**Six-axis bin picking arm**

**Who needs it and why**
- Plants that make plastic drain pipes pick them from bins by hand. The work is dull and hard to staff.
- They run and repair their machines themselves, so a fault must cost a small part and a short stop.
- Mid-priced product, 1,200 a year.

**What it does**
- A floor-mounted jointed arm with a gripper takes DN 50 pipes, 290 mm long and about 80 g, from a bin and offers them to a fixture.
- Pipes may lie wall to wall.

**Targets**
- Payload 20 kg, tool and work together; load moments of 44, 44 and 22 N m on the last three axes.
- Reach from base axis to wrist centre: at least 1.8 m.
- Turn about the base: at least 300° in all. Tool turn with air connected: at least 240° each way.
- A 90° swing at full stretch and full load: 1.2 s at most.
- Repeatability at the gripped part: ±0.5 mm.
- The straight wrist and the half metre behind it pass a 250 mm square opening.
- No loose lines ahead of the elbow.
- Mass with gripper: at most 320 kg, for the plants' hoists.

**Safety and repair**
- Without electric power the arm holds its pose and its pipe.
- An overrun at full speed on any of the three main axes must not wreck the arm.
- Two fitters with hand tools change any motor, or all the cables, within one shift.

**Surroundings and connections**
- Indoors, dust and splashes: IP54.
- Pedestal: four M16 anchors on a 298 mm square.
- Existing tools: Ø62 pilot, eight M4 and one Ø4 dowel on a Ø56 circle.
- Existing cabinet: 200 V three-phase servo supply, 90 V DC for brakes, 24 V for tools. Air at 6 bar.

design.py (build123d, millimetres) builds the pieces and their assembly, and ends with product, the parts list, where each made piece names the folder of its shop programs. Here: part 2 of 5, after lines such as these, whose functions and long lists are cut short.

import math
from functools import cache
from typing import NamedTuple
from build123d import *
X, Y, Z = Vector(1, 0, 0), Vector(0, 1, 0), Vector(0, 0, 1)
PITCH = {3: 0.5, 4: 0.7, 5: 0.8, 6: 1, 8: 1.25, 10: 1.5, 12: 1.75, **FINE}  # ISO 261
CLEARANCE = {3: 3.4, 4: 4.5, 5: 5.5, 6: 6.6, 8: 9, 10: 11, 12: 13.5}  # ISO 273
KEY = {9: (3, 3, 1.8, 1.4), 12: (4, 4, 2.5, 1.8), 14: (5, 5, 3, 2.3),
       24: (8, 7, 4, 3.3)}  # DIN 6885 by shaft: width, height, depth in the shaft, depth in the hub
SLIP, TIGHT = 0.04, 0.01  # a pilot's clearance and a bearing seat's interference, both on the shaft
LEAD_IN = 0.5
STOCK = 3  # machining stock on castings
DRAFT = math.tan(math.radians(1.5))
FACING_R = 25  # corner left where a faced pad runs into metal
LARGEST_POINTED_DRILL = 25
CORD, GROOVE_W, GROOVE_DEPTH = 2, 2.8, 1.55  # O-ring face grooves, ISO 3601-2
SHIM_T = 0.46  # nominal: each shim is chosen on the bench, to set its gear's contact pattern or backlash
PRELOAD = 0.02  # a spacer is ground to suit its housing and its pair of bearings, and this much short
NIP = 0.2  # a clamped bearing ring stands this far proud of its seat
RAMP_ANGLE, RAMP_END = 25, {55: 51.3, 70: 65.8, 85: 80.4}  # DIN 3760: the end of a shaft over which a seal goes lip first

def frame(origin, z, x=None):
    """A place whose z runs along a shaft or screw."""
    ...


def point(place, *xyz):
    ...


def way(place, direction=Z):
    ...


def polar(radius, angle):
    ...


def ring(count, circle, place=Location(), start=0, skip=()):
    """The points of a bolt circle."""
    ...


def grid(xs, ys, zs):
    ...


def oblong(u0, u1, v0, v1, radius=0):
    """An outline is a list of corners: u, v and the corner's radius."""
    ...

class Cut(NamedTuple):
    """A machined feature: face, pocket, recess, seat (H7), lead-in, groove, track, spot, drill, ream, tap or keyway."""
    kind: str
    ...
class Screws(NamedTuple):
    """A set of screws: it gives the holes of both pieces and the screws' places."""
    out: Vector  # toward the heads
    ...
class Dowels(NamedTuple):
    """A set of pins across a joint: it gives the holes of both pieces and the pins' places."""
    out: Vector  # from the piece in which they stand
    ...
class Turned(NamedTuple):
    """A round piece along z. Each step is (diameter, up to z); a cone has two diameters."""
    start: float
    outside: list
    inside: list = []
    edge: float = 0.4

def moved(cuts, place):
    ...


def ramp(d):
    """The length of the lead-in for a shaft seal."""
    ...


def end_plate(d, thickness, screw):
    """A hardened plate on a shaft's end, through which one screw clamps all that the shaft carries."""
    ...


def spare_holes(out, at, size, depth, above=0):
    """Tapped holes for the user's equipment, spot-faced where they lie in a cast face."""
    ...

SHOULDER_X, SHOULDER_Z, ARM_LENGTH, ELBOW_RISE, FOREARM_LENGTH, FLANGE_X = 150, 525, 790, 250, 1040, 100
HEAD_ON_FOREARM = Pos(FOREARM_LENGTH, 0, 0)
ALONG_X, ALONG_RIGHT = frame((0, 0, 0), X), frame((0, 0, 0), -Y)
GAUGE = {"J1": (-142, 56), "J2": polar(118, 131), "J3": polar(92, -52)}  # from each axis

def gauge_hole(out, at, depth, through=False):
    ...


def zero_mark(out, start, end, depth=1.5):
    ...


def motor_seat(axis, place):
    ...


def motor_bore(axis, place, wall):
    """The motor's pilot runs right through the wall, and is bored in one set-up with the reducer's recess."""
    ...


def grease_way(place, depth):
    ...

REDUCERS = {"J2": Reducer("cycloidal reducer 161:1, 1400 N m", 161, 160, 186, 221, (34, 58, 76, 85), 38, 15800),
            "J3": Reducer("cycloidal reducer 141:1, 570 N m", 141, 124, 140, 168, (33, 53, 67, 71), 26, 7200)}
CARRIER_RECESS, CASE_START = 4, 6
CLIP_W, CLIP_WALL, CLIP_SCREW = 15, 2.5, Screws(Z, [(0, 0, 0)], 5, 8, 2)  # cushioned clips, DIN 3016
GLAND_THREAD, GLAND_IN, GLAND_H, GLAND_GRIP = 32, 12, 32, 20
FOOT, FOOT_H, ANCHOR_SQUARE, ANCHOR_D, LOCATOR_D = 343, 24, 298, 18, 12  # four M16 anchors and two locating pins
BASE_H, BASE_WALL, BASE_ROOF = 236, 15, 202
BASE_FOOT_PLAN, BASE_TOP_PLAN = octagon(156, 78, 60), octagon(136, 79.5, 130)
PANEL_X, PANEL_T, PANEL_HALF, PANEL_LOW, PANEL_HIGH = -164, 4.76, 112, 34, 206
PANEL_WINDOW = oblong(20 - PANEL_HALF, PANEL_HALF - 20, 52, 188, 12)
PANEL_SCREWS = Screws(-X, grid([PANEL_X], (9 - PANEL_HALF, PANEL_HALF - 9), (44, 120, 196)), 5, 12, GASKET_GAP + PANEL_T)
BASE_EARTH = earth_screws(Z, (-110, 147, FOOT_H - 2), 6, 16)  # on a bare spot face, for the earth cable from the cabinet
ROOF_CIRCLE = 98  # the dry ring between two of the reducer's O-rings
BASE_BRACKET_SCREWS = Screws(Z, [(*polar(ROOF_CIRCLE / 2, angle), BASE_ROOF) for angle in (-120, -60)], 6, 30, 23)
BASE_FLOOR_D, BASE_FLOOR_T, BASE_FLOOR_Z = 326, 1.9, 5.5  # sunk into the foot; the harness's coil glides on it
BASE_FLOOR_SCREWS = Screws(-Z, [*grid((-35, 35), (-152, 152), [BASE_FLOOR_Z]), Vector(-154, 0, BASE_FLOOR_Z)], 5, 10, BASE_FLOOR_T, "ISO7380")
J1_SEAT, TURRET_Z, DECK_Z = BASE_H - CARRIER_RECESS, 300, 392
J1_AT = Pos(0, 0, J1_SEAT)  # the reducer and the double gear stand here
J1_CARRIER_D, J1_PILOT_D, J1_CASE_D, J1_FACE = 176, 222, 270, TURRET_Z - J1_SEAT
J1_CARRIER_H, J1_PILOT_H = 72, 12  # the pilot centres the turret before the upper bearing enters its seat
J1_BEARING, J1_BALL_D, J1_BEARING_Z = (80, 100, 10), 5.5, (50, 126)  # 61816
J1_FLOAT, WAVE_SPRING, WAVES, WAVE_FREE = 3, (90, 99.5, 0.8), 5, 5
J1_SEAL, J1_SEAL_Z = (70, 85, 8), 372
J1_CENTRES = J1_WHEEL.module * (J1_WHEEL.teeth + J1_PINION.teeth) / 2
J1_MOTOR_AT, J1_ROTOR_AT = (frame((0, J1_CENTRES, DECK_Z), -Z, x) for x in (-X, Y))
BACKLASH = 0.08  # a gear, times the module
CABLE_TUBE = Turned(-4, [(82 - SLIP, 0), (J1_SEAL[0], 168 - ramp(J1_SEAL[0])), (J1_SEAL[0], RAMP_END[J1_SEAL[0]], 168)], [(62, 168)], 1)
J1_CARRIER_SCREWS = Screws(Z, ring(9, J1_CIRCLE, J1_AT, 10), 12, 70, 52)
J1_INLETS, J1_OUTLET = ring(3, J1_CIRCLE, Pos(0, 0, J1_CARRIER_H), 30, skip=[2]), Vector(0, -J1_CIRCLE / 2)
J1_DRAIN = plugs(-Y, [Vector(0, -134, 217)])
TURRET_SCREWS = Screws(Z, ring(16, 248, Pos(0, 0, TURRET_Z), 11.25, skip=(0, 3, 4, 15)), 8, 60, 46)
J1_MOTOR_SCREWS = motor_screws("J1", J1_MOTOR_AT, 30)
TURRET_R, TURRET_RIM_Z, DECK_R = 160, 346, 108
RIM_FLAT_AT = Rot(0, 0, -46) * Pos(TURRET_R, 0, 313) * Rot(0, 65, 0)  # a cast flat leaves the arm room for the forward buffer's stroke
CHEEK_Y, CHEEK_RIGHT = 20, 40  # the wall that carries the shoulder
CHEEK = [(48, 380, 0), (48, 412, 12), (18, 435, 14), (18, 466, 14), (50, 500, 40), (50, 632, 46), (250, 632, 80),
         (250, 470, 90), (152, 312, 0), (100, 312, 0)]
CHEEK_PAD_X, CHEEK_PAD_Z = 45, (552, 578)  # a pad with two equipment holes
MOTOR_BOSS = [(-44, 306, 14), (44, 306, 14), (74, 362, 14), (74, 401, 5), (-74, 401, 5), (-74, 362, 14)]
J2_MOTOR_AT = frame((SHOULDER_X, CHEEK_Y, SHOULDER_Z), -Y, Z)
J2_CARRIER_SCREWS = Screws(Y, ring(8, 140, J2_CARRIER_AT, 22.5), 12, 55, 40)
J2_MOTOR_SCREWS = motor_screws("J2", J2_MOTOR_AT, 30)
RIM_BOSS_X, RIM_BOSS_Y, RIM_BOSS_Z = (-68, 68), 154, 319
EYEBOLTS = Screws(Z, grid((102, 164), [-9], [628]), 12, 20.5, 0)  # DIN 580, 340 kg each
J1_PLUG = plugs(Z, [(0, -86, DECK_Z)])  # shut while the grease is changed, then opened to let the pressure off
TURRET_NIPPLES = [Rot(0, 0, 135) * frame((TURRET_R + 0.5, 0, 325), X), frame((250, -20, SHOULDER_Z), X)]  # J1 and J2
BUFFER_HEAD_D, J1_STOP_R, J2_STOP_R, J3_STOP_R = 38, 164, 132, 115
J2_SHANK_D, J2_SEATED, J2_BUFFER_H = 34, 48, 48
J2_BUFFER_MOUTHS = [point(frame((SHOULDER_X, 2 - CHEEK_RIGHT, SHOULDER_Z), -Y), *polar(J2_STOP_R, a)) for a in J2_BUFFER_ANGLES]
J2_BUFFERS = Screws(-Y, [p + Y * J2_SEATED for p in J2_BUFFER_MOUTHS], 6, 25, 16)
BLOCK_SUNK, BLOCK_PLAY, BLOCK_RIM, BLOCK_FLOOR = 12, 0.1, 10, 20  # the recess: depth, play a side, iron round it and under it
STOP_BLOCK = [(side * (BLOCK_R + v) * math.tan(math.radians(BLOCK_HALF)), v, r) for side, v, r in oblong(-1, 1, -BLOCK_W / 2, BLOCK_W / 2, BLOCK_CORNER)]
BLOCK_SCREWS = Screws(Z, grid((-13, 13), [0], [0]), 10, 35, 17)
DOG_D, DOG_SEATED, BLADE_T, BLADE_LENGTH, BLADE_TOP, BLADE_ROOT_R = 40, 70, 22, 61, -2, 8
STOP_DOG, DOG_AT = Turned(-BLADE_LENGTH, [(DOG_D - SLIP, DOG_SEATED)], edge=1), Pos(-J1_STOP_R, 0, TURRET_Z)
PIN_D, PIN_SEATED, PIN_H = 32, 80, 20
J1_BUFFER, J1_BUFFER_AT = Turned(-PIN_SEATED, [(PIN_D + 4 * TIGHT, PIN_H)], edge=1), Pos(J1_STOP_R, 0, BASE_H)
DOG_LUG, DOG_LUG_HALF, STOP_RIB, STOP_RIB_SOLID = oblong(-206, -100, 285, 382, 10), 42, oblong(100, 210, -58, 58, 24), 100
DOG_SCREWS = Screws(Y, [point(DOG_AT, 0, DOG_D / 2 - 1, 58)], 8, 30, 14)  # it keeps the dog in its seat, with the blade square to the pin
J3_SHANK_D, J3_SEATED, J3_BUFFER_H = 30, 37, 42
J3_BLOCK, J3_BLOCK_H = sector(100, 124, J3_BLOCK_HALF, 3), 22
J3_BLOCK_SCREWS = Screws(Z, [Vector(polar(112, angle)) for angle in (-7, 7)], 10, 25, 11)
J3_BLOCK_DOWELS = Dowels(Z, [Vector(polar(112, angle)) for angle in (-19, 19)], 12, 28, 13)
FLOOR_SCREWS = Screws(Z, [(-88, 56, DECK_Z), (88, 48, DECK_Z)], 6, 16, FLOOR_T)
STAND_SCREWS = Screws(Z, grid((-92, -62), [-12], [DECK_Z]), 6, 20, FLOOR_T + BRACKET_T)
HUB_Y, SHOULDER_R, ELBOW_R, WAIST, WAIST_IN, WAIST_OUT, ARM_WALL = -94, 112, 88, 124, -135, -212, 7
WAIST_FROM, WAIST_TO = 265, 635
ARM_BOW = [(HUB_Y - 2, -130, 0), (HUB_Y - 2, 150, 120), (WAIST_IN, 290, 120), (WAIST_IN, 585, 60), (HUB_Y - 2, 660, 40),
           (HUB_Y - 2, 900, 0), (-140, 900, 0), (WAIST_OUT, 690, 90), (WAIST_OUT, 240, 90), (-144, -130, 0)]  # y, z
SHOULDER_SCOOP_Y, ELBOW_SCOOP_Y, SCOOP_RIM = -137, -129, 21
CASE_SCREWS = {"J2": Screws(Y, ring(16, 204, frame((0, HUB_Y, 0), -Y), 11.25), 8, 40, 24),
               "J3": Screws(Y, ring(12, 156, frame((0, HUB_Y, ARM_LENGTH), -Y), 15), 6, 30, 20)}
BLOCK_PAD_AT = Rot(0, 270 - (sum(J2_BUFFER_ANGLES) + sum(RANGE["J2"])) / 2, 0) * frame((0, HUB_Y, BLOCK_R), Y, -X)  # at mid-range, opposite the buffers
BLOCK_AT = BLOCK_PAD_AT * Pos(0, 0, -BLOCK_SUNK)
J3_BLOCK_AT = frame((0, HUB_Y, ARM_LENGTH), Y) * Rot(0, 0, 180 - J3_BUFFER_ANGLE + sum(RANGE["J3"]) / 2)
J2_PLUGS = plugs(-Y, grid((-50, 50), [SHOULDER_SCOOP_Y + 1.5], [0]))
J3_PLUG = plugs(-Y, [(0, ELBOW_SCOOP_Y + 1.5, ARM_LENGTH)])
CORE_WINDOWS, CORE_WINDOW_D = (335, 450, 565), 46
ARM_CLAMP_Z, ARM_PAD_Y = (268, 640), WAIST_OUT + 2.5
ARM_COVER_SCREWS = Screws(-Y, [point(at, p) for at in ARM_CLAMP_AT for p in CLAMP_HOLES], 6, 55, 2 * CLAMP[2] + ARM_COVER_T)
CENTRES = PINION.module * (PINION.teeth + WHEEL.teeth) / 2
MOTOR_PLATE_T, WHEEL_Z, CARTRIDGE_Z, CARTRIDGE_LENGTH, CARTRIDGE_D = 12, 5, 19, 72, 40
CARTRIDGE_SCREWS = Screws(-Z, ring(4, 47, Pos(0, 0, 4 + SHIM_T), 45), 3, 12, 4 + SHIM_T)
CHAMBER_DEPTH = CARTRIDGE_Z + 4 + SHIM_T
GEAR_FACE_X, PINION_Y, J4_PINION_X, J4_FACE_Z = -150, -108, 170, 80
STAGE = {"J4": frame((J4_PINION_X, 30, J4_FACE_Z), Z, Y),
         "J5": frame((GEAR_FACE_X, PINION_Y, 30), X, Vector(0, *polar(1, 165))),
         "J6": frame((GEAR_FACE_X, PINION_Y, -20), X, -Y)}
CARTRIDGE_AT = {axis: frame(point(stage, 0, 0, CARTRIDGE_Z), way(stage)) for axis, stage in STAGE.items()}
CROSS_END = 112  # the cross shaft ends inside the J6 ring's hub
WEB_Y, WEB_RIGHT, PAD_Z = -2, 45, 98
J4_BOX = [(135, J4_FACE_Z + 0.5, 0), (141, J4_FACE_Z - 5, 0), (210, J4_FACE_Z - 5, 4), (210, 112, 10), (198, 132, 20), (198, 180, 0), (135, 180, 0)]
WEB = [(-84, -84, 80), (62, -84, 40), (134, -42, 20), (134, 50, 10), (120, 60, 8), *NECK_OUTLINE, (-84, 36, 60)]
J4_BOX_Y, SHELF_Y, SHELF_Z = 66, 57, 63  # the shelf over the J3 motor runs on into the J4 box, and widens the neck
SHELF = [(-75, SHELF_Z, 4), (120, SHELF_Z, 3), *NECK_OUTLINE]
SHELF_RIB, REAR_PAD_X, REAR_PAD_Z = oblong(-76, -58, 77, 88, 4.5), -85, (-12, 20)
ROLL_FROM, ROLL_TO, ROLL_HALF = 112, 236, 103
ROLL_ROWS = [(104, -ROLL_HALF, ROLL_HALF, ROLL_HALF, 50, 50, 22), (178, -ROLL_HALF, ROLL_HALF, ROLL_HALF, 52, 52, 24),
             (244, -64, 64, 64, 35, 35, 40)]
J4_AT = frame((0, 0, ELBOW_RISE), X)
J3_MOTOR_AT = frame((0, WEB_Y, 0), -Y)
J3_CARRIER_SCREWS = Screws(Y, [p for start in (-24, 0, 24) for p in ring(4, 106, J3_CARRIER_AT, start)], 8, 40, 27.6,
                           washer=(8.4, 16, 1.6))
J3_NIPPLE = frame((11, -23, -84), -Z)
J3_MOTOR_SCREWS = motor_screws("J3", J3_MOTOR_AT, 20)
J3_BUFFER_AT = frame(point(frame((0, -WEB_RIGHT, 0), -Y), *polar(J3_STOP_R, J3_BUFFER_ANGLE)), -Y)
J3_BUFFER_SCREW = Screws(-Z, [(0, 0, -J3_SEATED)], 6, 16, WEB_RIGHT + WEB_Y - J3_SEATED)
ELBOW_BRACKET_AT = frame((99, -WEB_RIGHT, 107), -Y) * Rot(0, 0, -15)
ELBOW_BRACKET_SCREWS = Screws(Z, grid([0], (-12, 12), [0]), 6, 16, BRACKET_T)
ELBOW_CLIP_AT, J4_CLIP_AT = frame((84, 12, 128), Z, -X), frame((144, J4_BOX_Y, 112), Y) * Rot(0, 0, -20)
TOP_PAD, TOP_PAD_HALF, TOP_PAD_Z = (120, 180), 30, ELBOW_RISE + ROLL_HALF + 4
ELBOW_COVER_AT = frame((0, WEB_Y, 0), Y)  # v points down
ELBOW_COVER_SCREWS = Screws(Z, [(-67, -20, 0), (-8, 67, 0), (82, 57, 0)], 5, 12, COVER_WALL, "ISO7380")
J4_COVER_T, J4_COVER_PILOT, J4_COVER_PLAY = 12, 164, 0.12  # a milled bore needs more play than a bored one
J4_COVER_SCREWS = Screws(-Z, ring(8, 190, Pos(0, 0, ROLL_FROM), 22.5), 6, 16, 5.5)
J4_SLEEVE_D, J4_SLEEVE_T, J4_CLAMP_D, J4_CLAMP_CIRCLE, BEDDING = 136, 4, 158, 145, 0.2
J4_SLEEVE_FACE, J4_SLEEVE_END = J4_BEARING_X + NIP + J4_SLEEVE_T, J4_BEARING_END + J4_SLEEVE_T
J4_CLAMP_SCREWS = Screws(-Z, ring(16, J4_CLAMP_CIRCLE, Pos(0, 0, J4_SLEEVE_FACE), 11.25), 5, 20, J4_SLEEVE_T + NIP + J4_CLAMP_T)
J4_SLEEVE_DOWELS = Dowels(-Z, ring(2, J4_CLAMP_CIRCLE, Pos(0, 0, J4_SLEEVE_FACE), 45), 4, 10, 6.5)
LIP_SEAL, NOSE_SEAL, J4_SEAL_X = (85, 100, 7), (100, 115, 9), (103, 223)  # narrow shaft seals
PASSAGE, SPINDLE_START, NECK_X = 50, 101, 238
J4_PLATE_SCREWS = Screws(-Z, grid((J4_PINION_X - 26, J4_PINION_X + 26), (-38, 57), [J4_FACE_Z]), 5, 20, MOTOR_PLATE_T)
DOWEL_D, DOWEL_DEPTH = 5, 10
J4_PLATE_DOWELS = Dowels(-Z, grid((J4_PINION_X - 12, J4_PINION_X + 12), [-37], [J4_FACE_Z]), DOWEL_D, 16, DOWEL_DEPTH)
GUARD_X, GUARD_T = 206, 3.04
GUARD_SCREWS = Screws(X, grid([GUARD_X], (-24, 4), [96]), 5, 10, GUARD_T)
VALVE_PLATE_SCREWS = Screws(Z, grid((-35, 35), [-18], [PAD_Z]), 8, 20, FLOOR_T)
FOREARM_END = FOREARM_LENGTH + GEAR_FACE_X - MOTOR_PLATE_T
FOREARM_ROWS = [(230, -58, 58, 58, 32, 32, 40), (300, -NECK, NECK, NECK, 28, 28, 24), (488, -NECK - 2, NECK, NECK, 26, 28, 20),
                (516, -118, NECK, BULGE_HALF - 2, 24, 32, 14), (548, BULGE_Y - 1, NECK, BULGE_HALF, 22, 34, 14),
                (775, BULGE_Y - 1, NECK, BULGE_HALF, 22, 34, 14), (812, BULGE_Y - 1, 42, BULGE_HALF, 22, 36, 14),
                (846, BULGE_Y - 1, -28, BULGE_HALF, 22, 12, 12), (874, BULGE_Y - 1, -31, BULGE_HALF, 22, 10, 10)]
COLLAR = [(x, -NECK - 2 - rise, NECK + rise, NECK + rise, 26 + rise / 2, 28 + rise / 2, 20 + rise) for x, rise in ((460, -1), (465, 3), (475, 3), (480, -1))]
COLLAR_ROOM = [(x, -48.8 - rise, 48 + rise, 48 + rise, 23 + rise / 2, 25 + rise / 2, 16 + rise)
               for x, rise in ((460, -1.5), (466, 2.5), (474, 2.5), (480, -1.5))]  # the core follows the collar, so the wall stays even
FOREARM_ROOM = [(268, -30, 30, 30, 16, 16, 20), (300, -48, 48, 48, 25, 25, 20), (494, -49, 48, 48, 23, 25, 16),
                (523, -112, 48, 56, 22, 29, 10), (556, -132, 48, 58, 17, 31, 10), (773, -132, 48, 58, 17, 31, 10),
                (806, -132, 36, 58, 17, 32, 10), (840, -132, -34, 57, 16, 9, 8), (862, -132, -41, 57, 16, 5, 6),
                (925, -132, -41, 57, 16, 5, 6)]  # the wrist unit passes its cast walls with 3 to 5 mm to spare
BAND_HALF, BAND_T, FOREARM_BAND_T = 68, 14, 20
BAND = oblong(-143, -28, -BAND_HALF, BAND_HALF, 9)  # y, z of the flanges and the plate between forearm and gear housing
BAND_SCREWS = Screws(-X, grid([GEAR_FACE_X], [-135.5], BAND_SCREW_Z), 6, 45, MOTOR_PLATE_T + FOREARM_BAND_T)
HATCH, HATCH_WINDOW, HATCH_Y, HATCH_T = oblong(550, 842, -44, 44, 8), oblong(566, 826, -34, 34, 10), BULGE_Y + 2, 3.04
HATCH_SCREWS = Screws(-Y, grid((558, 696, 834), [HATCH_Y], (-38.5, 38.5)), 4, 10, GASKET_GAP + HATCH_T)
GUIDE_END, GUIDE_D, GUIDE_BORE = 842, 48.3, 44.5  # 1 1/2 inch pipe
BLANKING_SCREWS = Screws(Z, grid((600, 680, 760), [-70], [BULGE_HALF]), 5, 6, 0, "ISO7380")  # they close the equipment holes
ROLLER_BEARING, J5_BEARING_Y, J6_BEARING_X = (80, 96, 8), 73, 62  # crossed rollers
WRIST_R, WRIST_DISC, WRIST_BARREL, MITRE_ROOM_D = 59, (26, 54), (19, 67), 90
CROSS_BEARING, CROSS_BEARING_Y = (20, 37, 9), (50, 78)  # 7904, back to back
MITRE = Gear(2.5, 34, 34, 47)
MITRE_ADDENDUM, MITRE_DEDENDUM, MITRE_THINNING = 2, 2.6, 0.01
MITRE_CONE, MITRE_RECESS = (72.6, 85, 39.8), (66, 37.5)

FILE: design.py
CROSS_SPAN = CROSS_BEARING_Y[1] - CROSS_BEARING_Y[0] - CROSS_BEARING[2]
CROSS_SPACER = Turned(0, [(24, CROSS_SPAN - PRELOAD)], [(20.5, CROSS_SPAN - PRELOAD)], 0.3)
CROSS_SCREWS, CROSS_END_PLATE = Screws(Z, [(0, 0, CROSS_END)], 6, 16, 5.5), end_plate(28, 5, 6)
J6_GEAR_END = J6_BEARING_X + ROLLER_BEARING[2] - NIP
J6_GEAR = Turned(MITRE.start, [MITRE_CONE, (85, J6_BEARING_X), (80 + TIGHT, J6_GEAR_END)], [MITRE_RECESS, (58, J6_GEAR_END)], 0.3)
J6_SHIM_X, J6_SEAL, J6_SEAL_X = J6_BEARING_X - SHIM_T, (55, 63, 5), 25
J6_CAP = Turned(WRIST_BARREL[1] + NIP, [(2 * WRIST_R, 86)], [(96, 70), (90, 79), (100, 86)], 0.5)
J6_CAP_SCREWS = Screws(Z, ring(8, 108.5, Pos(0, 0, WRIST_BARREL[1]), 22.5), 4, 25, 19)
TOOL_PILOT, TOOL_PILOT_H = 62, 4  # the hollow tool flange: bore 50, pilot 62, eight M4 and a 4 mm dowel on 56
FLANGE_START, FLANGE_FACE = 22, FLANGE_X - TOOL_PILOT_H
FLANGE = Turned(FLANGE_START, [(RAMP_END[J6_SEAL[0]], J6_SEAL[0], FLANGE_START + ramp(J6_SEAL[0])), (J6_SEAL[0], 38), (58 - SLIP, J6_GEAR_END + NIP),
                               (LIP_SEAL[0], FLANGE_FACE - ramp(LIP_SEAL[0])), (LIP_SEAL[0], RAMP_END[LIP_SEAL[0]], FLANGE_FACE),
                               (TOOL_PILOT - SLIP, FLANGE_X)], [(PASSAGE, FLANGE_X)])
FLANGE_CIRCLE, FLANGE_JOINT = 70.5, Pos(0, 0, J6_GEAR_END)
FLANGE_SCREWS = Screws(Z, ring(8, FLANGE_CIRCLE, FLANGE_JOINT), 4, 30, 21.5 + NIP)  # their heads bear on steel, and O-rings in the joint seal them
FLANGE_DOWELS = Dowels(-Z, ring(1, FLANGE_CIRCLE, FLANGE_JOINT * Pos(0, 0, NIP), 22.5), DOWEL_D, 14, 8.5)

# ---------------------------------------------------------------- gripper; lengths run out from the flange
ADAPTER_H, TOOL_PLATE_T, HOSE_WAY = 26, 9.53, 40
ADAPTER = Turned(0.5 - TOOL_PILOT_H, [(92, ADAPTER_H)], [(TOOL_PILOT, 0), (28, GLAND_IN), (HOSE_WAY, ADAPTER_H)], 0.5)
ADAPTER_SCREWS = Screws(Z, ring(8, 56, start=22.5), 4, 20, 13.5)
TOOL_DOWEL = [(28, 0, 0)]
TOOL_PLATE_SCREWS = Screws(Z, grid((-20, 20), (-33, 33), [ADAPTER_H]), 6, 20, TOOL_PLATE_T)
GRIPPER_AT, GRIPPER = Pos(0, 0, ADAPTER_H + TOOL_PLATE_T), (88, 44, 74)
GRIPPER_SCREWS = Screws(-Z, grid((-36, 36), (-12, 12), [0]), 5, 12, 4)
GRIPPER_DOWELS = Dowels(Z, grid((-36, 36), [0], [ADAPTER_H]), DOWEL_D, 24, 8)  # from the adapter through the plate into the gripper
JAW_H, STROKE, OVERTRAVEL = 8, 7, 3  # the pipe stops the jaws short of their end, so it takes their whole force
FINGER_AT = GRIPPER_AT * Pos(0, 0, GRIPPER[2] + JAW_H)
PIPE_D, PIPE_LENGTH, PIPE_Z = 50, 290, 138  # a DN 50 drain pipe, in the fingers' vees
VEE_ANGLE, VEE_HALF, FINGER_W, FINGER_TIP = 15, 13, 24, 2  # thin tips, to wedge in between pipes; a jammed layer may refuse them
VEE_ROOT = PIPE_D / 2 / math.cos(math.radians(VEE_ANGLE))
FINGER_IN = VEE_ROOT - VEE_HALF * math.tan(math.radians(VEE_ANGLE))
FINGER = [(FINGER_IN, 0, 0.5), (52, 0, 0.5), (52, 10, 2), (34, 10, 5), (31, PIPE_Z - 2, 30), (FINGER_IN + FINGER_TIP, PIPE_Z + 20, 1),
          (FINGER_IN, PIPE_Z + 20, 1), (FINGER_IN, PIPE_Z + VEE_HALF, 1), (VEE_ROOT, PIPE_Z, 6), (FINGER_IN, PIPE_Z - VEE_HALF, 1)]
FINGER_SCREWS = Screws(Z, grid([45], (-6, 6), [0]), 5, 16, 10)
FINGER_DOWELS = Dowels(Z, grid([29], (-7, 7), [0]), 4, 10, 5)


# ================================================================ sketches and features
def corners(points):
    """For each corner of an outline: where its arc starts, its middle, its end, its centre and how far it turns."""
    for before, (u, v, radius), after in zip(points[-1:] + points[:-1], points, points[1:] + points[:1]):
        here = Vector(u, v)
        come, go = (here - Vector(before[:2])).normalized(), (Vector(after[:2]) - here).normalized()
        turn = math.atan2(come.cross(go).Z, come.dot(go))
        if not radius or abs(turn) < 1e-9:
            yield here, None, here, here, turn
            continue
        reach, inward = radius * math.tan(abs(turn) / 2), (go - come).normalized()
        centre = here + inward * (radius / math.cos(turn / 2))
        yield here - come * reach, centre - inward * radius, here + go * reach, centre, turn


def inset(points, by):
    """The outline moved inward all round."""
    turns = [corner[4] for corner in corners(points)]
    hand, out = math.copysign(1, sum(turns)), []
    for before, (u, v, radius), turn in zip(points[-1:] + points[:-1], points, turns):
        come = Vector(u - before[0], v - before[1]).normalized()
        shift = (Z.cross(come) - come * math.tan(turn / 2)) * (hand * by)
        out.append((u + shift.X, v + shift.Y, radius and max(radius - by * hand * math.copysign(1, turn), 0.2)))
    return out


def sketch(points, plane=Plane.XY):
    arcs, edges = list(corners(points)), []
    for (start, middle, end, *_), following in zip(arcs, arcs[1:] + arcs[:1]):
        if middle is not None:
            edges.append(Edge.make_three_point_arc(start, middle, end))
        if (following[0] - end).length > 1e-6:
            edges.append(Edge.make_line(end, following[0]))
    return plane * Face(Wire(edges))


def slab(points, plane, low, high, edge=0):
    """A body with draft both ways from the plane, and rounded edges at its free ends."""
    levels = sorted({low, 0, high})
    with BuildPart() as body:
        loft([sketch(inset(points, abs(h) * DRAFT), plane.offset(h)) for h in levels], ruled=True)
        if edge:
            ends = [e for e in body.edges() for h in (low, high)
                    if h and all(abs(plane.to_local_coords(e @ t).Z - h) < 1e-4 for t in (0, 1))]
            fillet(ends, edge)
    return body.part


def between(along, low, high, pull):
    """All that lies between two faces that have draft both ways from the parting."""
    far, lean = 400, 400 * DRAFT
    points = [(low, 0, 0), (low + lean, -far, 0), (high - lean, -far, 0), (high, 0, 0), (high - lean, far, 0), (low + lean, far, 0)]
    with BuildPart() as body:
        extrude(sketch(points, Plane((0, 0, 0), along, along.cross(pull))), 1200, both=True)
    return body.part


def flowing(rows, plane=Plane.YZ, blend=10):
    """A loft through chamfered sections that have draft from their widest line, blended at each row."""
    def mixed(a, b, share):
        return [p + (q - p) * share for p, q in zip(a, b)]

    def section(along, a, b, half, corner_a, corner_b, radius):
        side_a, side_b = a + (half - corner_a) * DRAFT, b - (half - corner_b) * DRAFT
        upper = [(side_b, half - corner_b, radius), (side_b - corner_b, half, radius),
                 (side_a + corner_a, half, radius), (side_a, half - corner_a, radius)]
        return sketch([(b, 0, 0), *upper, (a, 0, 0), *[(u, -v, r) for u, v, r in reversed(upper)]], plane.offset(along))

    spans, last = [], rows[0]
    for before, row, after in zip(rows, rows[1:], rows[2:]):
        come, go = (mixed(row, other, min(blend / abs(other[0] - row[0]), 0.4)) for other in (before, after))
        spans += [(last, come), (come, mixed(mixed(come, go, 0.5), row, 0.5), go)][:2 if blend else 1]
        last = go
    skin = [section(*rows[0]), section(*rows[-1])]
    for span in [*spans, (last, rows[-1])]:
        skin += [face for face in Solid.make_loft([section(*row).wire() for row in span], len(span) == 2).faces() if len(face.edges()) == 4]
    return Solid(Shell(skin))


def spun(points, place=Location()):
    """A body of revolution from (radius, z) or (radius, z, corner radius)."""
    with BuildPart() as body:
        revolve(sketch([(*p, 0)[:3] for p in points], Plane.XZ), Axis.Z)
    return place * body.part


def plug(d, low, high, place=Location(), edge=3):
    """A round core or core print with coned ends."""
    return spun([(0, low - d / 8), (d / 2, low, edge), (d / 2, high, edge), (0, high + d / 8)], place)


def profile(piece):
    """Half the section of a turned piece, with its edges broken."""
    def steps(rows):
        z = piece.start
        for *diameters, end in rows:
            yield from ((diameters[0] / 2, z), (diameters[-1] / 2, end))
            z = end

    inside = piece.inside or [(0, piece.outside[-1][-1])]
    points, out = [Vector(p) for p in dict.fromkeys([*steps(piece.outside), *reversed(list(steps(inside)))])], []
    for before, here, after in zip(points[-1:] + points[:-1], points, points[1:] + points[:1]):
        come, go = here - before, after - here
        size = min(piece.edge, 0.45 * come.length, 0.45 * go.length)
        sharp = here.X > 0 and come.normalized().cross(go.normalized()).Z > 0.99 and size
        out += [here - come.normalized() * size, here + go.normalized() * size] if sharp else [here]
    return [(p.X, p.Y) for p in out]


def half_section(piece):
    return sketch([(r, z, 0) for r, z in profile(piece)], Plane.XZ)


def drilled(cut):
    """Diameter and full depth of the drill that opens a hole."""
    if cut.kind == "tap":
        pitch = PITCH[cut.d]
        return round(cut.d - pitch + 0.01, 1), cut.depth + (3.6 if cut.through else 3) * pitch
    if cut.kind == "ream":
        return cut.d - 0.2, cut.depth + 1.5
    return cut.d, cut.depth + 0.5 * cut.through


def reamed_to_the_bottom(cut):
    return cut._replace(kind="drill", depth=drilled(cut)[1]) if cut.kind == "ream" else cut


def hollows(cut):
    """The metal that a feature takes away."""
    r, first = cut.d / 2, Plane(frame(cut.at[0], cut.out))
    if cut.kind == "face":
        far = first.to_local_coords(Vector(cut.at[1]))
        return [Solid.extrude(sketch(oblong(0, far.X, 0, far.Y, FACING_R), first), cut.out * cut.above)]
    if cut.kind == "keyway":
        run = Vector(cut.at[1]) - Vector(cut.at[0])
        floor = Plane(cut.at[0], run, cut.out).offset(-cut.depth)
        return [Solid.extrude(sketch(oblong(0, run.length, -r, r, r), floor), cut.out * (cut.depth + 1))]
    if cut.kind == "track":
        floor = Plane(cut.at[0], Vector(cut.at[1]) - Vector(cut.at[0]), cut.out).offset(-cut.depth)
        outer, inner = (Solid.extrude(sketch(inset(cut.outline, by), floor), cut.out * (cut.depth + 1)) for by in (-r, r))
        return (outer - inner).solids()
    if cut.kind == "recess":
        mouth = sketch(cut.outline, Plane(cut.at[0], Vector(cut.at[1]) - Vector(cut.at[0]), cut.out).offset(-LEAD_IN))
        return (Solid.extrude(mouth, cut.out * (LEAD_IN - cut.depth)) + Solid.extrude_taper(mouth, cut.out * 2 * LEAD_IN, -45)).solids()
    if cut.kind == "groove":
        points = [(r - GROOVE_W, -cut.depth), (r, -cut.depth), (r, 0), (r - GROOVE_W, 0)]
    elif cut.kind in ("seat", "lead-in"):
        points = [(0, -cut.depth), (r, -cut.depth), (r, -LEAD_IN), (r + LEAD_IN, 0), (r + LEAD_IN, 0.1), (0, 0.1)]
    elif cut.kind in ("pocket", "spot"):
        points = [(0, -cut.depth), (r, -cut.depth), (r, cut.above), (0, cut.above)]
    else:
        d, depth = drilled(cut)
        full = cut.depth + cut.through * (2 * PITCH[cut.d] if cut.kind == "tap" else 0.5)
        points = [(0, -depth - 0.18 * d * (d <= LARGEST_POINTED_DRILL)), (d / 2, -depth), (d / 2, -full), (r, -full), (r, cut.above), (0, cut.above)]
    hole = Solid.revolve(sketch([(*p, 0) for p in dict.fromkeys(points)], Plane.XZ), 360, Axis.Z)
    return [frame(p, cut.out) * hole for p in cut.at]


def machine(cuts):
    """Takes the features out of the part that is being built."""
    large = ("face", "pocket", "seat")
    for group in ([cut for cut in cuts if cut.kind in large], [cut for cut in cuts if cut.kind not in large]):
        if group:
            add([hollow for cut in group for hollow in hollows(cut)], mode=Mode.SUBTRACT, clean=False)


def rod(d, low, high, place=Location(), mode=Mode.ADD):
    add(place * Solid.make_cylinder(d / 2, high - low, Plane.XY.offset(low)), mode=mode)


def block(x, y, z, radius=0, mode=Mode.ADD):
    extrude(sketch(oblong(*x, *y, radius), Plane.XY.offset(z[0])), z[1] - z[0], dir=Z, mode=mode)


def sharp_edges(part, inside=True):
    """The inside corners of a part, or its outside ones."""
    normals = {}
    for face in part.faces():
        for edge in face.edges():
            if edge.length > 1e-3:
                normals.setdefault(edge, []).append(face.normal_at(edge @ 0.5))
    return [edge for edge, (a, *b) in normals.items()
            if b and a.dot(b[0]) < 0.95 and part.solid().is_inside(edge @ 0.5 + (a - b[0]).normalized() * 0.2) == inside]


def o_ring_groove(bore, z, out=Z):
    return Cut("groove", "O-ring groove", out, [(0, 0, z)], bore + CORD + GROOVE_W, GROOVE_DEPTH)


def o_ring_track(outline):
    return Cut("track", "O-ring groove", Z, [(0, 0, 0), X], GROOVE_W, GROOVE_DEPTH, outline=outline)


def sealed_seat(name, top, floor, d, cored=0):
    """A seat with a recess at its mouth, for an O-ring that lies round what the seat takes."""
    return [Cut("pocket", "O-ring recess", Z, [(0, 0, top)], d + 2 * GROOVE_W, GROOVE_DEPTH, cored=d - 16),
            Cut("seat", name, Z, [(0, 0, top - GROOVE_DEPTH)], d, top - GROOVE_DEPTH - floor, cored=cored)]


def keyway(shaft, start, length):
    width, _, depth, _ = KEY[shaft]
    return Cut("keyway", "keyway", X, [(shaft / 2, 0, start), (shaft / 2, 0, start + length)], width, depth)


def hub_keyway(shaft, low, high):
    width, _, _, depth = KEY[shaft]
    block((0, shaft / 2 + depth), (-width / 2, width / 2), (low, high), mode=Mode.SUBTRACT)


def half_gap(teeth, module, radius, thinning):
    """Half the angle of the gap between two 20 degree involute teeth."""
    pitch_r, pressure = teeth * module / 2, math.radians(20)
    roll = math.acos(min(pitch_r * math.cos(pressure) / radius, 1))
    return math.pi / 2 / teeth + thinning / 2 / pitch_r + math.tan(roll) - roll - math.tan(pressure) + pressure


def spur_gaps(gear):
    """The gaps of a spur gear that has a tooth on +x."""
    pitch_r = gear.module * gear.teeth / 2
    root, tip = pitch_r - 1.25 * gear.module, pitch_r + 1.15 * gear.module
    foot = max(root, pitch_r * math.cos(math.radians(20)))
    radii = [foot + (tip - foot) * t for t in (0, 0.1, 0.3, 0.6, 1)]
    flank = [polar(r, math.degrees(half_gap(gear.teeth, gear.module, r, BACKLASH * gear.module))) for r in [root, *radii]]
    with BuildSketch() as gap:
        with BuildLine():
            Spline(flank[1:])
            Spline([(x, -y) for x, y in flank[1:]])
            Polyline(list(dict.fromkeys([flank[1], flank[0], (flank[0][0], -flank[0][1]), (flank[1][0], -flank[1][1])])))
            ThreePointArc(flank[-1], (tip, 0), (flank[-1][0], -flank[-1][1]))
        make_face()
    return [Pos(0, 0, gear.start) * Rot(0, 0, 360 * (k + 0.5) / gear.teeth) * gap.face() for k in range(gear.teeth)]


def mitre_flank(height):
    """A point of a mitre gear's flank at the heel, so far above the pitch cone; the gap lies on +x, the apex at the origin."""
    cone = MITRE.module * MITRE.teeth / math.sqrt(2)
    angle = half_gap(MITRE.teeth * math.sqrt(2), MITRE.module, cone + height, MITRE_THINNING)
    rise = (cone + height) * math.cos(angle) - cone
    return Vector((cone + rise) / math.sqrt(2), (cone + height) * math.sin(angle), (cone - rise) / math.sqrt(2))


@cache
def mitre_gaps():
    sections = []
    for size in (0.7, 1.1):
        left = [mitre_flank(h) * size for h in (-MITRE_DEDENDUM, 0, MITRE_ADDENDUM + 0.3)]
        right = [Vector(p.X, -p.Y, p.Z) for p in reversed(left)]
        sections.append(Wire([Edge.make_three_point_arc(*left), Edge.make_line(left[-1], right[0]),
                              Edge.make_three_point_arc(*right), Edge.make_line(right[-1], left[0])]))
    gap = Solid.make_loft(sections, ruled=True)
    return [Rot(0, 0, 360 * k / MITRE.teeth) * gap for k in range(MITRE.teeth)]


BEND_K = 0.38  # every bend has an inside radius of one thickness


def bend_of(sheet, bend):
    """The bend line's place, the width of its zone, its axis, and the move that takes its flange from the flat."""
    start, end, angle = bend
    line = frame(Vector(start), Z, Vector(end) - Vector(start))
    zone = math.radians(abs(angle)) * sheet.thickness * (1 + BEND_K)
    pivot = line * Pos(0, -zone / 2, 2 * sheet.thickness if angle > 0 else -sheet.thickness)
    fold = pivot * Rot(angle, 0, 0) * Pos(0, -zone, 0) * pivot.inverse()
    return line, zone, Axis(pivot.position, way(pivot, X) * math.copysign(1, angle)), fold


def folded(sheet):
    """A sheet piece, cut and bent."""
    with BuildPart() as flat:
        with BuildSketch():
            add(sketch(sheet.outline))
            for x, y, d in sheet.holes:
                with Locations((x, y)):
                    Circle(d / 2, mode=Mode.SUBTRACT)
            for window in sheet.windows:
                add(sketch(window), mode=Mode.SUBTRACT)
        extrude(amount=sheet.thickness, dir=Z)
    with BuildPart() as piece:
        add(flat.part)
        flanges = []
        for bend in sheet.bends:
            line, zone, axis, fold = bend_of(sheet, bend)
            beyond = [line * Solid.make_box(2000, 500, 20, Plane((-1000, v, -5))) for v in (-zone / 2, zone / 2)]
            add(beyond[0], mode=Mode.SUBTRACT)
            root = sketch(oblong(0, math.dist(*bend[:2]), 0, sheet.thickness), Plane.XZ.offset(zone / 2))
            flanges.append(Solid.revolve(line * root, abs(bend[2]), axis))
            flanges += [fold * solid for solid in (flat.part & beyond[1]).solids()]
        if flanges:
            add(flanges)
    return piece.part


def disc(d):
    return oblong(-d / 2, d / 2, -d / 2, d / 2, d / 2)


# ================================================================ castings: outer body, cores, machined features
@cache
def base_body():
    with BuildPart() as body:
        add(slab(oblong(-FOOT / 2, FOOT / 2, -FOOT / 2, FOOT / 2, 22), Plane.XY.offset(-STOCK), 0, FOOT_H + STOCK, 4))
        loft([sketch(BASE_FOOT_PLAN, Plane.XY.offset(FOOT_H - 4)), sketch(BASE_TOP_PLAN, Plane.XY.offset(BASE_H + STOCK))])
        add(slab(oblong(PANEL_X - 7, -50, -PANEL_HALF - 9, PANEL_HALF + 9, 12), Plane.XY.offset(10), 0, PANEL_HIGH - 4, 4))  # panel boss
        add(slab(STOP_RIB, Plane.XY.offset(-STOCK), 0, BASE_H + 2 * STOCK))
        fillet(sharp_edges(body.part), 8)
    return body.part


@cache
def base_cores():
    with BuildPart() as core:
        loft([sketch(inset(BASE_FOOT_PLAN, BASE_WALL - 2), Plane.XY.offset(-STOCK)),
              sketch(inset(BASE_TOP_PLAN, BASE_WALL - 3), Plane.XY.offset(BASE_ROOF))])
        add(slab(inset(BASE_FOOT_PLAN, BASE_WALL - 2), Plane.XY.offset(-STOCK), -50, 0))
        add(slab(inset(STOP_RIB, BASE_WALL - 2), Plane.XY.offset(-STOCK), -50, BASE_H + STOCK - STOP_RIB_SOLID, 6))
        add(spun([(0, BASE_ROOF - 5), (30, BASE_ROOF - 5), (27, BASE_H + 40), (0, BASE_H + 40)]))
        extrude(sketch(PANEL_WINDOW, Plane.YZ.offset(PANEL_X - 7)), 90, dir=X)
    return [core.part]


ANCHORS = grid((-ANCHOR_SQUARE / 2, ANCHOR_SQUARE / 2), (-ANCHOR_SQUARE / 2, ANCHOR_SQUARE / 2), [FOOT_H - 2])
BASE_FIXTURE_HOLES = [  # in the roof and the foot
    Cut("drill", "fixture holes", Z, ring(6, ROOF_CIRCLE, Pos(0, 0, BASE_H + STOCK), 30), 9, 40, through=True),
    Cut("drill", "fixture holes", Z, grid([160], (-125, 125), [FOOT_H]) + grid((-125, -98, 125), (-160, 160), [FOOT_H]), 9, 28, above=3, through=True)]

BASE_CUTS = [
    Cut("face", "mounting face", -Z, [(-185, -185, 0), (216, 185, 0)], above=STOCK + 1),
    Cut("ream", "locating holes", -Z, grid([160], (-104, 104), [0]), LOCATOR_D, 14),
    Cut("pocket", "floor recess", -Z, [(0, 0, 0)], BASE_FLOOR_D + 3, BASE_FLOOR_Z, cored=280), *BASE_FLOOR_SCREWS.tapped(),
    Cut("lead-in", "floor recess", -Z, [(0, 0, 0)], BASE_FLOOR_D + 3, LEAD_IN),
    Cut("face", "top", Z, [(-150, -150, BASE_H), (212, 150, BASE_H)], above=STOCK + 2),
    Cut("seat", "carrier recess", Z, [(0, 0, BASE_H)], J1_CARRIER_D, CARRIER_RECESS, cored=52),
    Cut("seat", "cable tube recess", Z, [J1_AT.position], 82, -CABLE_TUBE.start, cored=52),
    Cut("pocket", "cable way", Z, [(0, 0, J1_SEAT + CABLE_TUBE.start)], 66, 28, cored=52),
    Cut("seat", "buffer seat", Z, [J1_BUFFER_AT.position], PIN_D, PIN_SEATED),
    Cut("drill", "vent", Z, [point(J1_BUFFER_AT, 0, 0, -PIN_SEATED)], 10, STOP_RIB_SOLID - PIN_SEATED, through=True),
    Cut("keyway", "plug face", Z, grid((-55, 55), [J1_DRAIN.at[0].Y - 10], [BASE_H]), 20, 30), Cut("spot", "earth seat", Z, BASE_EARTH.at, 18, above=4),
    Cut("drill", "grease outlet", Z, [point(J1_AT, J1_OUTLET)], 10, J1_SEAT - J1_DRAIN.at[0].Z + 4),
    *J1_CARRIER_SCREWS.tapped(), *BASE_BRACKET_SCREWS.clear(sunk=7),
    gauge_hole(Z, (*GAUGE["J1"], PANEL_HIGH + 6), 14),
    Cut("spot", "anchor seats", Z, ANCHORS, 34, above=4),
    Cut("drill", "anchor holes", Z, ANCHORS, ANCHOR_D, FOOT_H - 2, through=True),
    Cut("face", "panel face", Z, [(PANEL_X - 51, -150, PANEL_LOW - 6), (PANEL_X, 150, PANEL_LOW - 6)], above=190)]

BASE_JIG_CUTS = [*PANEL_SCREWS.tapped(), *BASE_EARTH.tapped(),
                 Cut("drill", "grease way", -Y, J1_DRAIN.at, 6.5, J1_OUTLET.Y - J1_DRAIN.at[0].Y), *J1_DRAIN.tapped()]


def make_base():
    with BuildPart() as base:
        add(base_body())
        add(base_cores(), mode=Mode.SUBTRACT)
        machine(BASE_FIXTURE_HOLES + BASE_CUTS + BASE_JIG_CUTS)
    return base.part


@cache
def turret_body():
    with BuildPart() as deck:
        add(spun([(0, 280), (TURRET_R, 280), (TURRET_R, TURRET_RIM_Z, 16), (DECK_R - 12, DECK_Z + 14), (0, DECK_Z + 14)], Rot(0, 0, 90)))
        split(bisect_by=Plane(RIM_FLAT_AT), keep=Keep.BOTTOM)
        add(slab(MOTOR_BOSS, Plane.XZ, -J1_CENTRES - 70, 0))
        add(slab(DOG_LUG, Plane.XZ, -DOG_LUG_HALF, DOG_LUG_HALF, 8))
        add(between(Z, TURRET_Z - 5.8, DECK_Z + 7, Y), mode=Mode.INTERSECT)
    with BuildPart() as body:
        add(deck.part)
        add(slab(CHEEK, Plane.XZ, -CHEEK_Y - STOCK, CHEEK_RIGHT))
        fillet(sharp_edges(body.part), 8)
        add(slab(oblong(CHEEK_PAD_X, CHEEK_PAD_X + 14, CHEEK_PAD_Z[0] - 13, CHEEK_PAD_Z[1] + 13, 3), Plane.XZ, -4, 24, 2))
        for x in RIM_BOSS_X:
            add(slab(oblong(x - 20, x + 20, TURRET_Z - 7, RIM_BOSS_Z + 19, 10), Plane.XZ, -RIM_BOSS_Y - 2, RIM_BOSS_Y + 2, 2))
    return body.part


@cache
def turret_cores():
    with BuildPart() as core:
        add(spun([(0, 220), (104, 245, 3), (104, 366, 8), (60, 366, 4), (60, 355, 3), (34, 355, 3), (34, 405, 3), (0, 412)]))
        block((-24, 24), (60, J1_CENTRES + 24), (320, 364), 23)
    return [core.part, plug(DOG_D - 8, -70, DOG_SEATED - 8, DOG_AT)]


TURRET_CUTS = [
    Cut("face", "reducer face", -Z, [(-212, -170, TURRET_Z), (170, 170, TURRET_Z)], above=8),
    Cut("seat", "reducer pilot", -Z, [(0, 0, TURRET_Z)], J1_PILOT_D, J1_PILOT_H + 1, cored=204),
    Cut("pocket", "bearing boss", -Z, [(0, 0, J1_SEAT + J1_BEARING_Z[1])], 130, above=4, cored=64),
    Cut("seat", "bearing seat", -Z, [(0, 0, J1_SEAT + J1_BEARING_Z[1])], J1_BEARING[1], J1_BEARING[2] + J1_FLOAT, cored=64),
    Cut("seat", "seal seat", -Z, [(0, 0, J1_SEAL_Z - 1)], J1_SEAL[1], J1_SEAL[2] + 1, cored=64),
    Cut("pocket", "tube bore", -Z, [(0, 0, J1_SEAL_Z + J1_SEAL[2])], 74, 22, cored=64),
    Cut("seat", "stop dog seat", -Z, [DOG_AT.position], DOG_D, DOG_SEATED),
    Cut("drill", "M8 clearance", -Z, TURRET_SCREWS.at, CLEARANCE[8], 100, through=True),
    Cut("face", "motor deck", Z, [(-150, CHEEK_Y + 7, DECK_Z), (150, 200, DECK_Z)], above=12),
    Cut("face", "rear deck", Z, [(-140, -140, DECK_Z), (16, 80, DECK_Z)], above=8),
    motor_seat("J1", J1_MOTOR_AT),
    Cut("pocket", "pinion room", Z, [point(J1_MOTOR_AT, 0, 0, 4)], 56, 73),
    *J1_MOTOR_SCREWS.tapped(), *FLOOR_SCREWS.tapped(), *STAND_SCREWS.tapped(),
    *J1_PLUG.tapped(through=27),
    Cut("spot", "eyebolt seats", Z, EYEBOLTS.at, 33, above=6), *EYEBOLTS.tapped(),
    Cut("seat", "carrier recess", -Y, [(SHOULDER_X, -CHEEK_RIGHT, SHOULDER_Z)], REDUCERS["J2"].carrier, CARRIER_RECESS),
    Cut("spot", "buffer faces", -Y, J2_BUFFER_MOUTHS, BUFFER_HEAD_D + 2, above=30),
    *[Cut("seat", "buffer seat", -Y, [p], J2_SHANK_D, J2_SEATED) for p in J2_BUFFER_MOUTHS],
    *J2_BUFFERS.tapped(through=CHEEK_Y + STOCK - J2_BUFFERS.at[0].Y),
    gauge_hole(-Y, (SHOULDER_X + GAUGE["J2"][0], -CHEEK_RIGHT, SHOULDER_Z + GAUGE["J2"][1]), CHEEK_RIGHT + CHEEK_Y + STOCK, through=True),
    gauge_hole(-Z, (*GAUGE["J1"], TURRET_Z), 58, through=True),
    *[cut for side in (-1, 1) for cut in spare_holes(Y * side, grid(RIM_BOSS_X, [side * RIM_BOSS_Y], [RIM_BOSS_Z]), 10, 16, 3)],
    Cut("face", "motor face", Y, [(-10, CHEEK_Y, 650), (285, CHEEK_Y, 440)], above=STOCK + 1),
    *motor_bore("J2", J2_MOTOR_AT, CHEEK_Y + CHEEK_RIGHT), *J2_CARRIER_SCREWS.clear(sunk=16), *J2_MOTOR_SCREWS.tapped(), *DOG_SCREWS.clear(sunk=10)]
TURRET_COUNTERBORES = TURRET_SCREWS.clear(sunk=54)[0]
TURRET_JIG_CUTS = [*[cut for at in TURRET_NIPPLES for cut in grease_way(at, 60)], *spare_holes(-X, grid([CHEEK_PAD_X], [-10], CHEEK_PAD_Z), 8, 12)]


def make_turret():
    with BuildPart() as turret:
        add(turret_body())
        add(turret_cores(), mode=Mode.SUBTRACT)
        machine([*TURRET_CUTS, TURRET_COUNTERBORES, *TURRET_JIG_CUTS])
    return turret.part


def hub_corner(centre, radius, toward):
    """The corner, with its radius, that rounds an outline over a hub and runs off on the tangent to a point."""
    u, v = toward[0], abs(toward[1] - centre)
    touch = math.atan2(v, u) - math.acos(radius / math.hypot(u, v))
    return radius * math.tan((touch + math.pi / 2) / 2), centre - math.copysign(radius, toward[1] - centre), radius


def both_sides(points):
    return points + [(-u, v, r) for u, v, r in reversed(points)]


@cache
def lower_arm_body():
    low, high = (WAIST / 2, WAIST_FROM, 250), (WAIST / 2, WAIST_TO, 250)
    side = both_sides([hub_corner(0, SHOULDER_R, low), low, high, hub_corner(ARM_LENGTH, ELBOW_R, high)])
    with BuildPart() as beam:
        add(slab(ARM_BOW, Plane.YZ, -SHOULDER_R - 10, SHOULDER_R + 10))
        extrude(sketch(side, Plane.XZ), 300, dir=-Y, mode=Mode.INTERSECT)
        fillet([e for e in beam.edges() if abs(e.center().X) > 1 and abs((e % 0.5).Y) < 0.9], 13)
    with BuildPart() as pads:  # stock for the reducer faces and the stop blocks
        for outline, stop in ((inset(STOP_BLOCK, -BLOCK_RIM), BLOCK_PAD_AT), ([(0, 0, 0), *inset(J3_BLOCK, -4)[1:4]], J3_BLOCK_AT)):
            extrude(sketch(outline, Plane(stop).offset(10)), 30, dir=-Y)
        add(between(Y, HUB_Y - 18, HUB_Y + STOCK + 0.5, X), mode=Mode.INTERSECT)
        for centre, radius in ((0, SHOULDER_R), (ARM_LENGTH, ELBOW_R)):
            rod(2 * radius - 2, -20, STOCK + 1, frame((0, HUB_Y, centre), Y, Z))
    with BuildPart() as body:
        add(beam.part)
        add(pads.part)
    return body.part


@cache
def lower_arm_scoops():
    """The horseshoe recesses in the outer faces of both hubs."""
    scoops = []
    for centre, radius, floor, knee, end in ((0, SHOULDER_R, SHOULDER_SCOOP_Y, 82, 205), (ARM_LENGTH, ELBOW_R, ELBOW_SCOOP_Y, 742, 682)):
        tip, back = (44, end, 14), centre - 2 * (knee - centre)
        ramp = [(floor, back, 0), (floor, knee, 25), (WAIST_OUT + 8, end, 0), (-250, end, 0), (-250, back, 0)]
        with BuildPart() as scoop:
            extrude(sketch(both_sides([hub_corner(centre, radius - SCOOP_RIM, tip), tip]), Plane.XZ), 300, dir=-Y)
            add(slab(inset(ramp, 0.5), Plane.YZ, -radius, radius), mode=Mode.INTERSECT)
            fillet([e for e in sharp_edges(scoop.part, inside=False) if e.center().Y > WAIST_OUT and abs((e % 0.5).Y) < 0.9], 6)
        scoops.append(scoop.part)
    return scoops


@cache
def lower_arm_cores():
    a, b, half = WAIST_OUT + ARM_WALL + 1, WAIST_IN - ARM_WALL, WAIST / 2 - ARM_WALL
    rows = [(122, -146, -112, 80, 8, 8, 5), (160, -167, -114, 74, 8, 8, 6), (225, -196, -125, 62, 8, 8, 6), (290, a + 6, b, half, 8, 8, 6),
            (320, a, b, half, 8, 8, 6), (585, a, b, half, 8, 8, 6), (625, a + 7, -124, half, 8, 8, 6), (672, a + 7, -118, half + 5, 8, 8, 6),
            (706, -158, -118, half + 10, 8, 8, 6)]
    with BuildPart() as room:
        add(flowing(rows, Plane((0, 0, 0), Y, Z), blend=0))
        add([plug(CORE_WINDOW_D, 180, 260, frame((0, 0, z), -Y)) for z in CORE_WINDOWS])
        under_block = sketch(inset(STOP_BLOCK, -4), Plane(BLOCK_AT).offset(-BLOCK_FLOOR))
        extrude(under_block, BLOCK_FLOOR, dir=Y, taper=-30, mode=Mode.SUBTRACT)
    seats = [spun([(0, -50), (hub - 1, -30, 3), (hub - 1, -STOCK - 1), (r, -STOCK - 1), (r, depth, 4), (0, depth)], frame((0, HUB_Y, z), -Y, Z))
             for z, hub, r, depth in ((0, SHOULDER_R, 80, 30), (ARM_LENGTH, ELBOW_R, 61, 21))]
    return [room.part, *lower_arm_scoops(), *seats]


LOWER_ARM_CUTS = [
    Cut("face", "clamp face", -Y, [(-80, ARM_PAD_Y, 200), (80, ARM_PAD_Y, 725)], above=STOCK),
    Cut("face", "shoulder face", Y, [(-120, HUB_Y, 165), (120, HUB_Y, -118)], above=5),
    Cut("face", "elbow face", Y, [(-100, HUB_Y, 645), (96, HUB_Y, 884)], above=5),
    Cut("seat", "J2 reducer pilot", Y, [(0, HUB_Y, 0)], REDUCERS["J2"].barrel, 19, cored=156),
    Cut("pocket", "J2 grease room", Y, [(0, HUB_Y - 19, 0)], 168, 9, cored=150),
    Cut("seat", "J3 reducer pilot", Y, [(0, HUB_Y, ARM_LENGTH)], REDUCERS["J3"].barrel, 15, cored=118),
    Cut("pocket", "J3 grease room", Y, [(0, HUB_Y - 15, ARM_LENGTH)], 130, 4.5, cored=112),
    *CASE_SCREWS["J2"].tapped(), *CASE_SCREWS["J3"].tapped(),
    Cut("recess", "stop block recess", Z, [(0, 0, 0), X], depth=BLOCK_SUNK, outline=inset(STOP_BLOCK, -BLOCK_PLAY)).moved(BLOCK_PAD_AT),
    *moved(BLOCK_SCREWS.tapped(through=BLOCK_FLOOR), BLOCK_AT), *moved(J3_BLOCK_SCREWS.tapped() + J3_BLOCK_DOWELS.seats(), J3_BLOCK_AT),
    *[gauge_hole(Y, (GAUGE[axis][0], HUB_Y, z + GAUGE[axis][1]), 16) for axis, z in (("J2", 0), ("J3", ARM_LENGTH))],
    *[Cut("keyway", "rim notch", -Y, [(side * x, -184, 75) for x in (84, 120)], 18, 18) for side in (-1, 1)],
    *[Cut("spot", "plug seats", -Y, screws.at, 22, above=6) for screws in (J2_PLUGS, J3_PLUG)],
    *[cut for screws in (J2_PLUGS, J3_PLUG, ARM_COVER_SCREWS) for cut in screws.tapped(through=16)]]
ARM_DRAINS = Cut("drill", "drain and fixture holes", Y, grid([0], [WAIST_IN + 1], CORE_WINDOWS), 9, ARM_WALL + 2, through=True)


def make_lower_arm():
    with BuildPart() as arm:
        add(lower_arm_body())
        add(lower_arm_cores(), mode=Mode.SUBTRACT)
        machine([ARM_DRAINS, *LOWER_ARM_CUTS])
    return arm.part


def stage_cuts(axis):
    """The spur chamber and the cartridge's bore of one wrist axis."""
    bores = [Cut("pocket", f"{axis} wheel chamber", -Z, [(0, 0, 0)], 54, CHAMBER_DEPTH, cored=CARTRIDGE_D - 11),
             Cut("spot", f"{axis} pinion chamber", -Z, [(-CENTRES, 0, 0)], 22, CHAMBER_DEPTH - 1),
             Cut("seat", f"{axis} cartridge bore", -Z, [(0, 0, CHAMBER_DEPTH)], CARTRIDGE_D, 87)]
    return moved(bores, STAGE[axis]) + CARTRIDGE_SCREWS.moved(CARTRIDGE_AT[axis]).tapped()


@cache
def elbow_housing_body():
    with BuildPart() as body:
        add(flowing(ROLL_ROWS, Plane((0, 0, ELBOW_RISE), Z, X)))
        add(between(X, ROLL_FROM - 5.5, ROLL_TO + 4.5, Y), mode=Mode.INTERSECT)
        add(slab(WEB, Plane.XZ, -WEB_Y - STOCK, WEB_RIGHT + STOCK))
        add(slab(SHELF, Plane.XZ, -SHELF_Y, 0))
        add(slab(SHELF_RIB, Plane.XZ, 4 - SHELF_Y, WEB_RIGHT - 4, 2))
        add(slab(oblong(REAR_PAD_X - STOCK, REAR_PAD_X + 14, REAR_PAD_Z[0] - 15, REAR_PAD_Z[1] + 15, 3.5), Plane.XZ, 0, WEB_RIGHT - 6, 2))
        add(slab(J4_BOX, Plane.XZ, -J4_BOX_Y, 0))
        add(slab(oblong(*TOP_PAD, TOP_PAD_Z - 12, TOP_PAD_Z + STOCK, 3), Plane.XZ, -TOP_PAD_HALF, TOP_PAD_HALF))
    return body.part


@cache
def elbow_housing_cores():
    with BuildPart() as room:
        add(spun([(0, 50), (78, 70, 3), (78, 138, 3), (90, 146, 4), (90, 178, 10), (78, 200, 4), (48, 201, 3), (48, 275, 3), (0, 287)], J4_AT))
        rod(CARTRIDGE_D + 14, 60, CARTRIDGE_Z + CARTRIDGE_LENGTH - 1, STAGE["J4"], Mode.SUBTRACT)
        block((156, 184), (-30, 2), (96, 185), 12)  # oil sump
        add(plug(CARTRIDGE_D - 8, -35, 110, STAGE["J4"]))
    return [room.part]


ELBOW_HOUSING_CUTS = [
    Cut("face", "reducer side", -Y, [(-100, -WEB_RIGHT, -100), (240, -WEB_RIGHT, 142)], above=STOCK + 1),
    Cut("seat", "carrier recess", -Y, [(0, -WEB_RIGHT, 0)], REDUCERS["J3"].carrier, CARRIER_RECESS),
    *ELBOW_BRACKET_SCREWS.moved(ELBOW_BRACKET_AT).tapped(),
    Cut("seat", "buffer seat", -Y, [J3_BUFFER_AT.position], J3_SHANK_D, J3_SEATED), *J3_BUFFER_SCREW.moved(J3_BUFFER_AT).clear(),
    gauge_hole(-Y, (GAUGE["J3"][0], -WEB_RIGHT, GAUGE["J3"][1]), WEB_RIGHT + WEB_Y + STOCK, through=True),
    Cut("face", "motor side", Y, [(-115, WEB_Y, -100), (165, WEB_Y, SHELF_Z - 1)], above=STOCK + 1),
    *motor_bore("J3", J3_MOTOR_AT, WEB_Y + WEB_RIGHT), *J3_CARRIER_SCREWS.clear(sunk=13), *J3_MOTOR_SCREWS.tapped(),
    *ELBOW_COVER_SCREWS.moved(ELBOW_COVER_AT).tapped(), *CLIP_SCREW.moved(J4_CLIP_AT).tapped(),
    *moved([Cut("face", "cover face", -Z, [(-112, 112, ROLL_FROM), (112, -107, ROLL_FROM)], above=7),
            Cut("seat", "cover pilot", -Z, [(0, 0, ROLL_FROM)], J4_COVER_PILOT, 15, cored=152),
            Cut("pocket", "gear way", -Z, [(0, 0, ROLL_FROM + 15)], J4_COVER_PILOT - 0.5, 15, cored=152),
            Cut("pocket", "sleeve face", -Z, [(0, 0, J4_SLEEVE_FACE)], J4_CLAMP_D + 2, above=10, cored=92),
            Cut("seat", "sleeve bed", -Z, [(0, 0, J4_SLEEVE_FACE)], J4_SLEEVE_D, J4_SLEEVE_END + BEDDING - J4_SLEEVE_FACE, cored=92),
            Cut("pocket", "relief", -Z, [(0, 0, J4_SLEEVE_END)], 118, J4_SEAL_X[1] - J4_SLEEVE_END, cored=92),
            Cut("seat", "seal seat", -Z, [(0, 0, J4_SEAL_X[1])], NOSE_SEAL[1], NOSE_SEAL[2], cored=92),
            Cut("pocket", "sleeve way", -Z, [(0, 0, J4_SEAL_X[1] + NOSE_SEAL[2])], 104, 4.5, cored=92),
            *J4_COVER_SCREWS.tapped(), *J4_CLAMP_SCREWS.tapped(), *J4_SLEEVE_DOWELS.seats()], J4_AT),
    *spare_holes(-X, grid([REAR_PAD_X], [-23], REAR_PAD_Z), 8, 12, 4),
    Cut("face", "motor plate face", -Z, [(240, -75, J4_FACE_Z), (136, 95, J4_FACE_Z)], above=6),
    *stage_cuts("J4"), *J4_PLATE_SCREWS.tapped(), *grease_way(J3_NIPPLE, 47), *J4_PLATE_DOWELS.seats(),
    Cut("face", "nose", X, [(ROLL_TO, -85, ELBOW_RISE - 85), (ROLL_TO, 85, ELBOW_RISE + 85)], above=7),
    zero_mark(X, (ROLL_TO, 0, ELBOW_RISE + 56), (ROLL_TO, 0, ELBOW_RISE + 73)),
    Cut("face", "guard pad", X, [(GUARD_X, -80, 65), (GUARD_X, 98, 130)], above=5), *GUARD_SCREWS.tapped(),
    Cut("face", "equipment pad", Z, [(-95, -80, PAD_Z), (56, SHELF_Y + 30, PAD_Z)], above=5), *VALVE_PLATE_SCREWS.tapped(),
    *moved([Cut("spot", "clip seat", Z, CLIP_SCREW.at, 20, above=8), *CLIP_SCREW.tapped()], ELBOW_CLIP_AT),
    Cut("face", "top pad", Z, [(TOP_PAD[0] - 12, -TOP_PAD_HALF - 12, TOP_PAD_Z), (TOP_PAD[1] + 12, TOP_PAD_HALF + 12, TOP_PAD_Z)], above=STOCK + 1),
    *spare_holes(Z, grid((TOP_PAD[0] + 12, TOP_PAD[1] - 12), (-19, 19), [TOP_PAD_Z]), 6, 10)]


def make_elbow_housing():
    with BuildPart() as housing:
        add(elbow_housing_body())
        add(elbow_housing_cores(), mode=Mode.SUBTRACT)
        machine(ELBOW_HOUSING_CUTS)
    return housing.part


def band(low, high):
    """The flange at the joint between forearm and gear housing."""
    (a, bottom, r), (b, _, _), (_, top, _), _ = BAND
    crowned = [(a, bottom, r), (b, bottom, r), (b + top * DRAFT, 0, 0), (b, top, r), (a, top, r), (a - top * DRAFT, 0, 0)]
    with BuildPart() as flange:
        extrude(sketch(crowned, Plane.YZ.offset(low - 1)), high - low + 2, dir=X)
        add(slab(oblong(low, high, -200, 0), Plane.XY, -80, 80), mode=Mode.INTERSECT)
    return flange.part


@cache
def forearm_body():
    with BuildPart() as body:
        add(flowing(FOREARM_ROWS))
        add(between(X, NECK_X - 4, FOREARM_LENGTH, Z), mode=Mode.INTERSECT)
        add(flowing(COLLAR, blend=0))
        add(band(FOREARM_END - FOREARM_BAND_T - 3, FOREARM_END + 4.5))
    return body.part

@cache
def forearm_cores():
    with BuildPart() as core:
        add(flowing(FOREARM_ROOM, blend=0))
        add(flowing(COLLAR_ROOM, blend=0))
        add(plug(PASSAGE - 5, NECK_X - 50, 290, ALONG_X))
        add(plug(GUIDE_D - 5, 780, 848, frame((0, 0, 0), X, Z)))  # the conduit's mouth
        extrude(sketch(HATCH_WINDOW, Plane.XZ.offset(110)), 50, dir=-Y)
    return [core.part]


FOREARM_CUTS = [
    Cut("face", "hatch face", -Y, [(515, HATCH_Y, -75), (850, HATCH_Y, 75)], above=5), *HATCH_SCREWS.tapped(through=8),
    *BLANKING_SCREWS.tapped(through=7), zero_mark(Z, (NECK_X - 3, 0, 58), (NECK_X + 14, 0, 58), 2.5),
    *[Cut("keyway", "screw head seat", -Y, [(p.X - 4, p.Y - 9, p.Z + side) for side in (-9.3, 9.3)], 8, 14.8).moved(HEAD_ON_FOREARM)
      for p in BAND_SCREWS.seats()]]
FOREARM_ENDS = [Cut("face", "root", -X, [(NECK_X, -70, -70), (NECK_X, 70, 70)], above=6),
                Cut("face", "wrist face", X, [(FOREARM_END, -155, -80), (FOREARM_END, -15, 80)], above=6)]
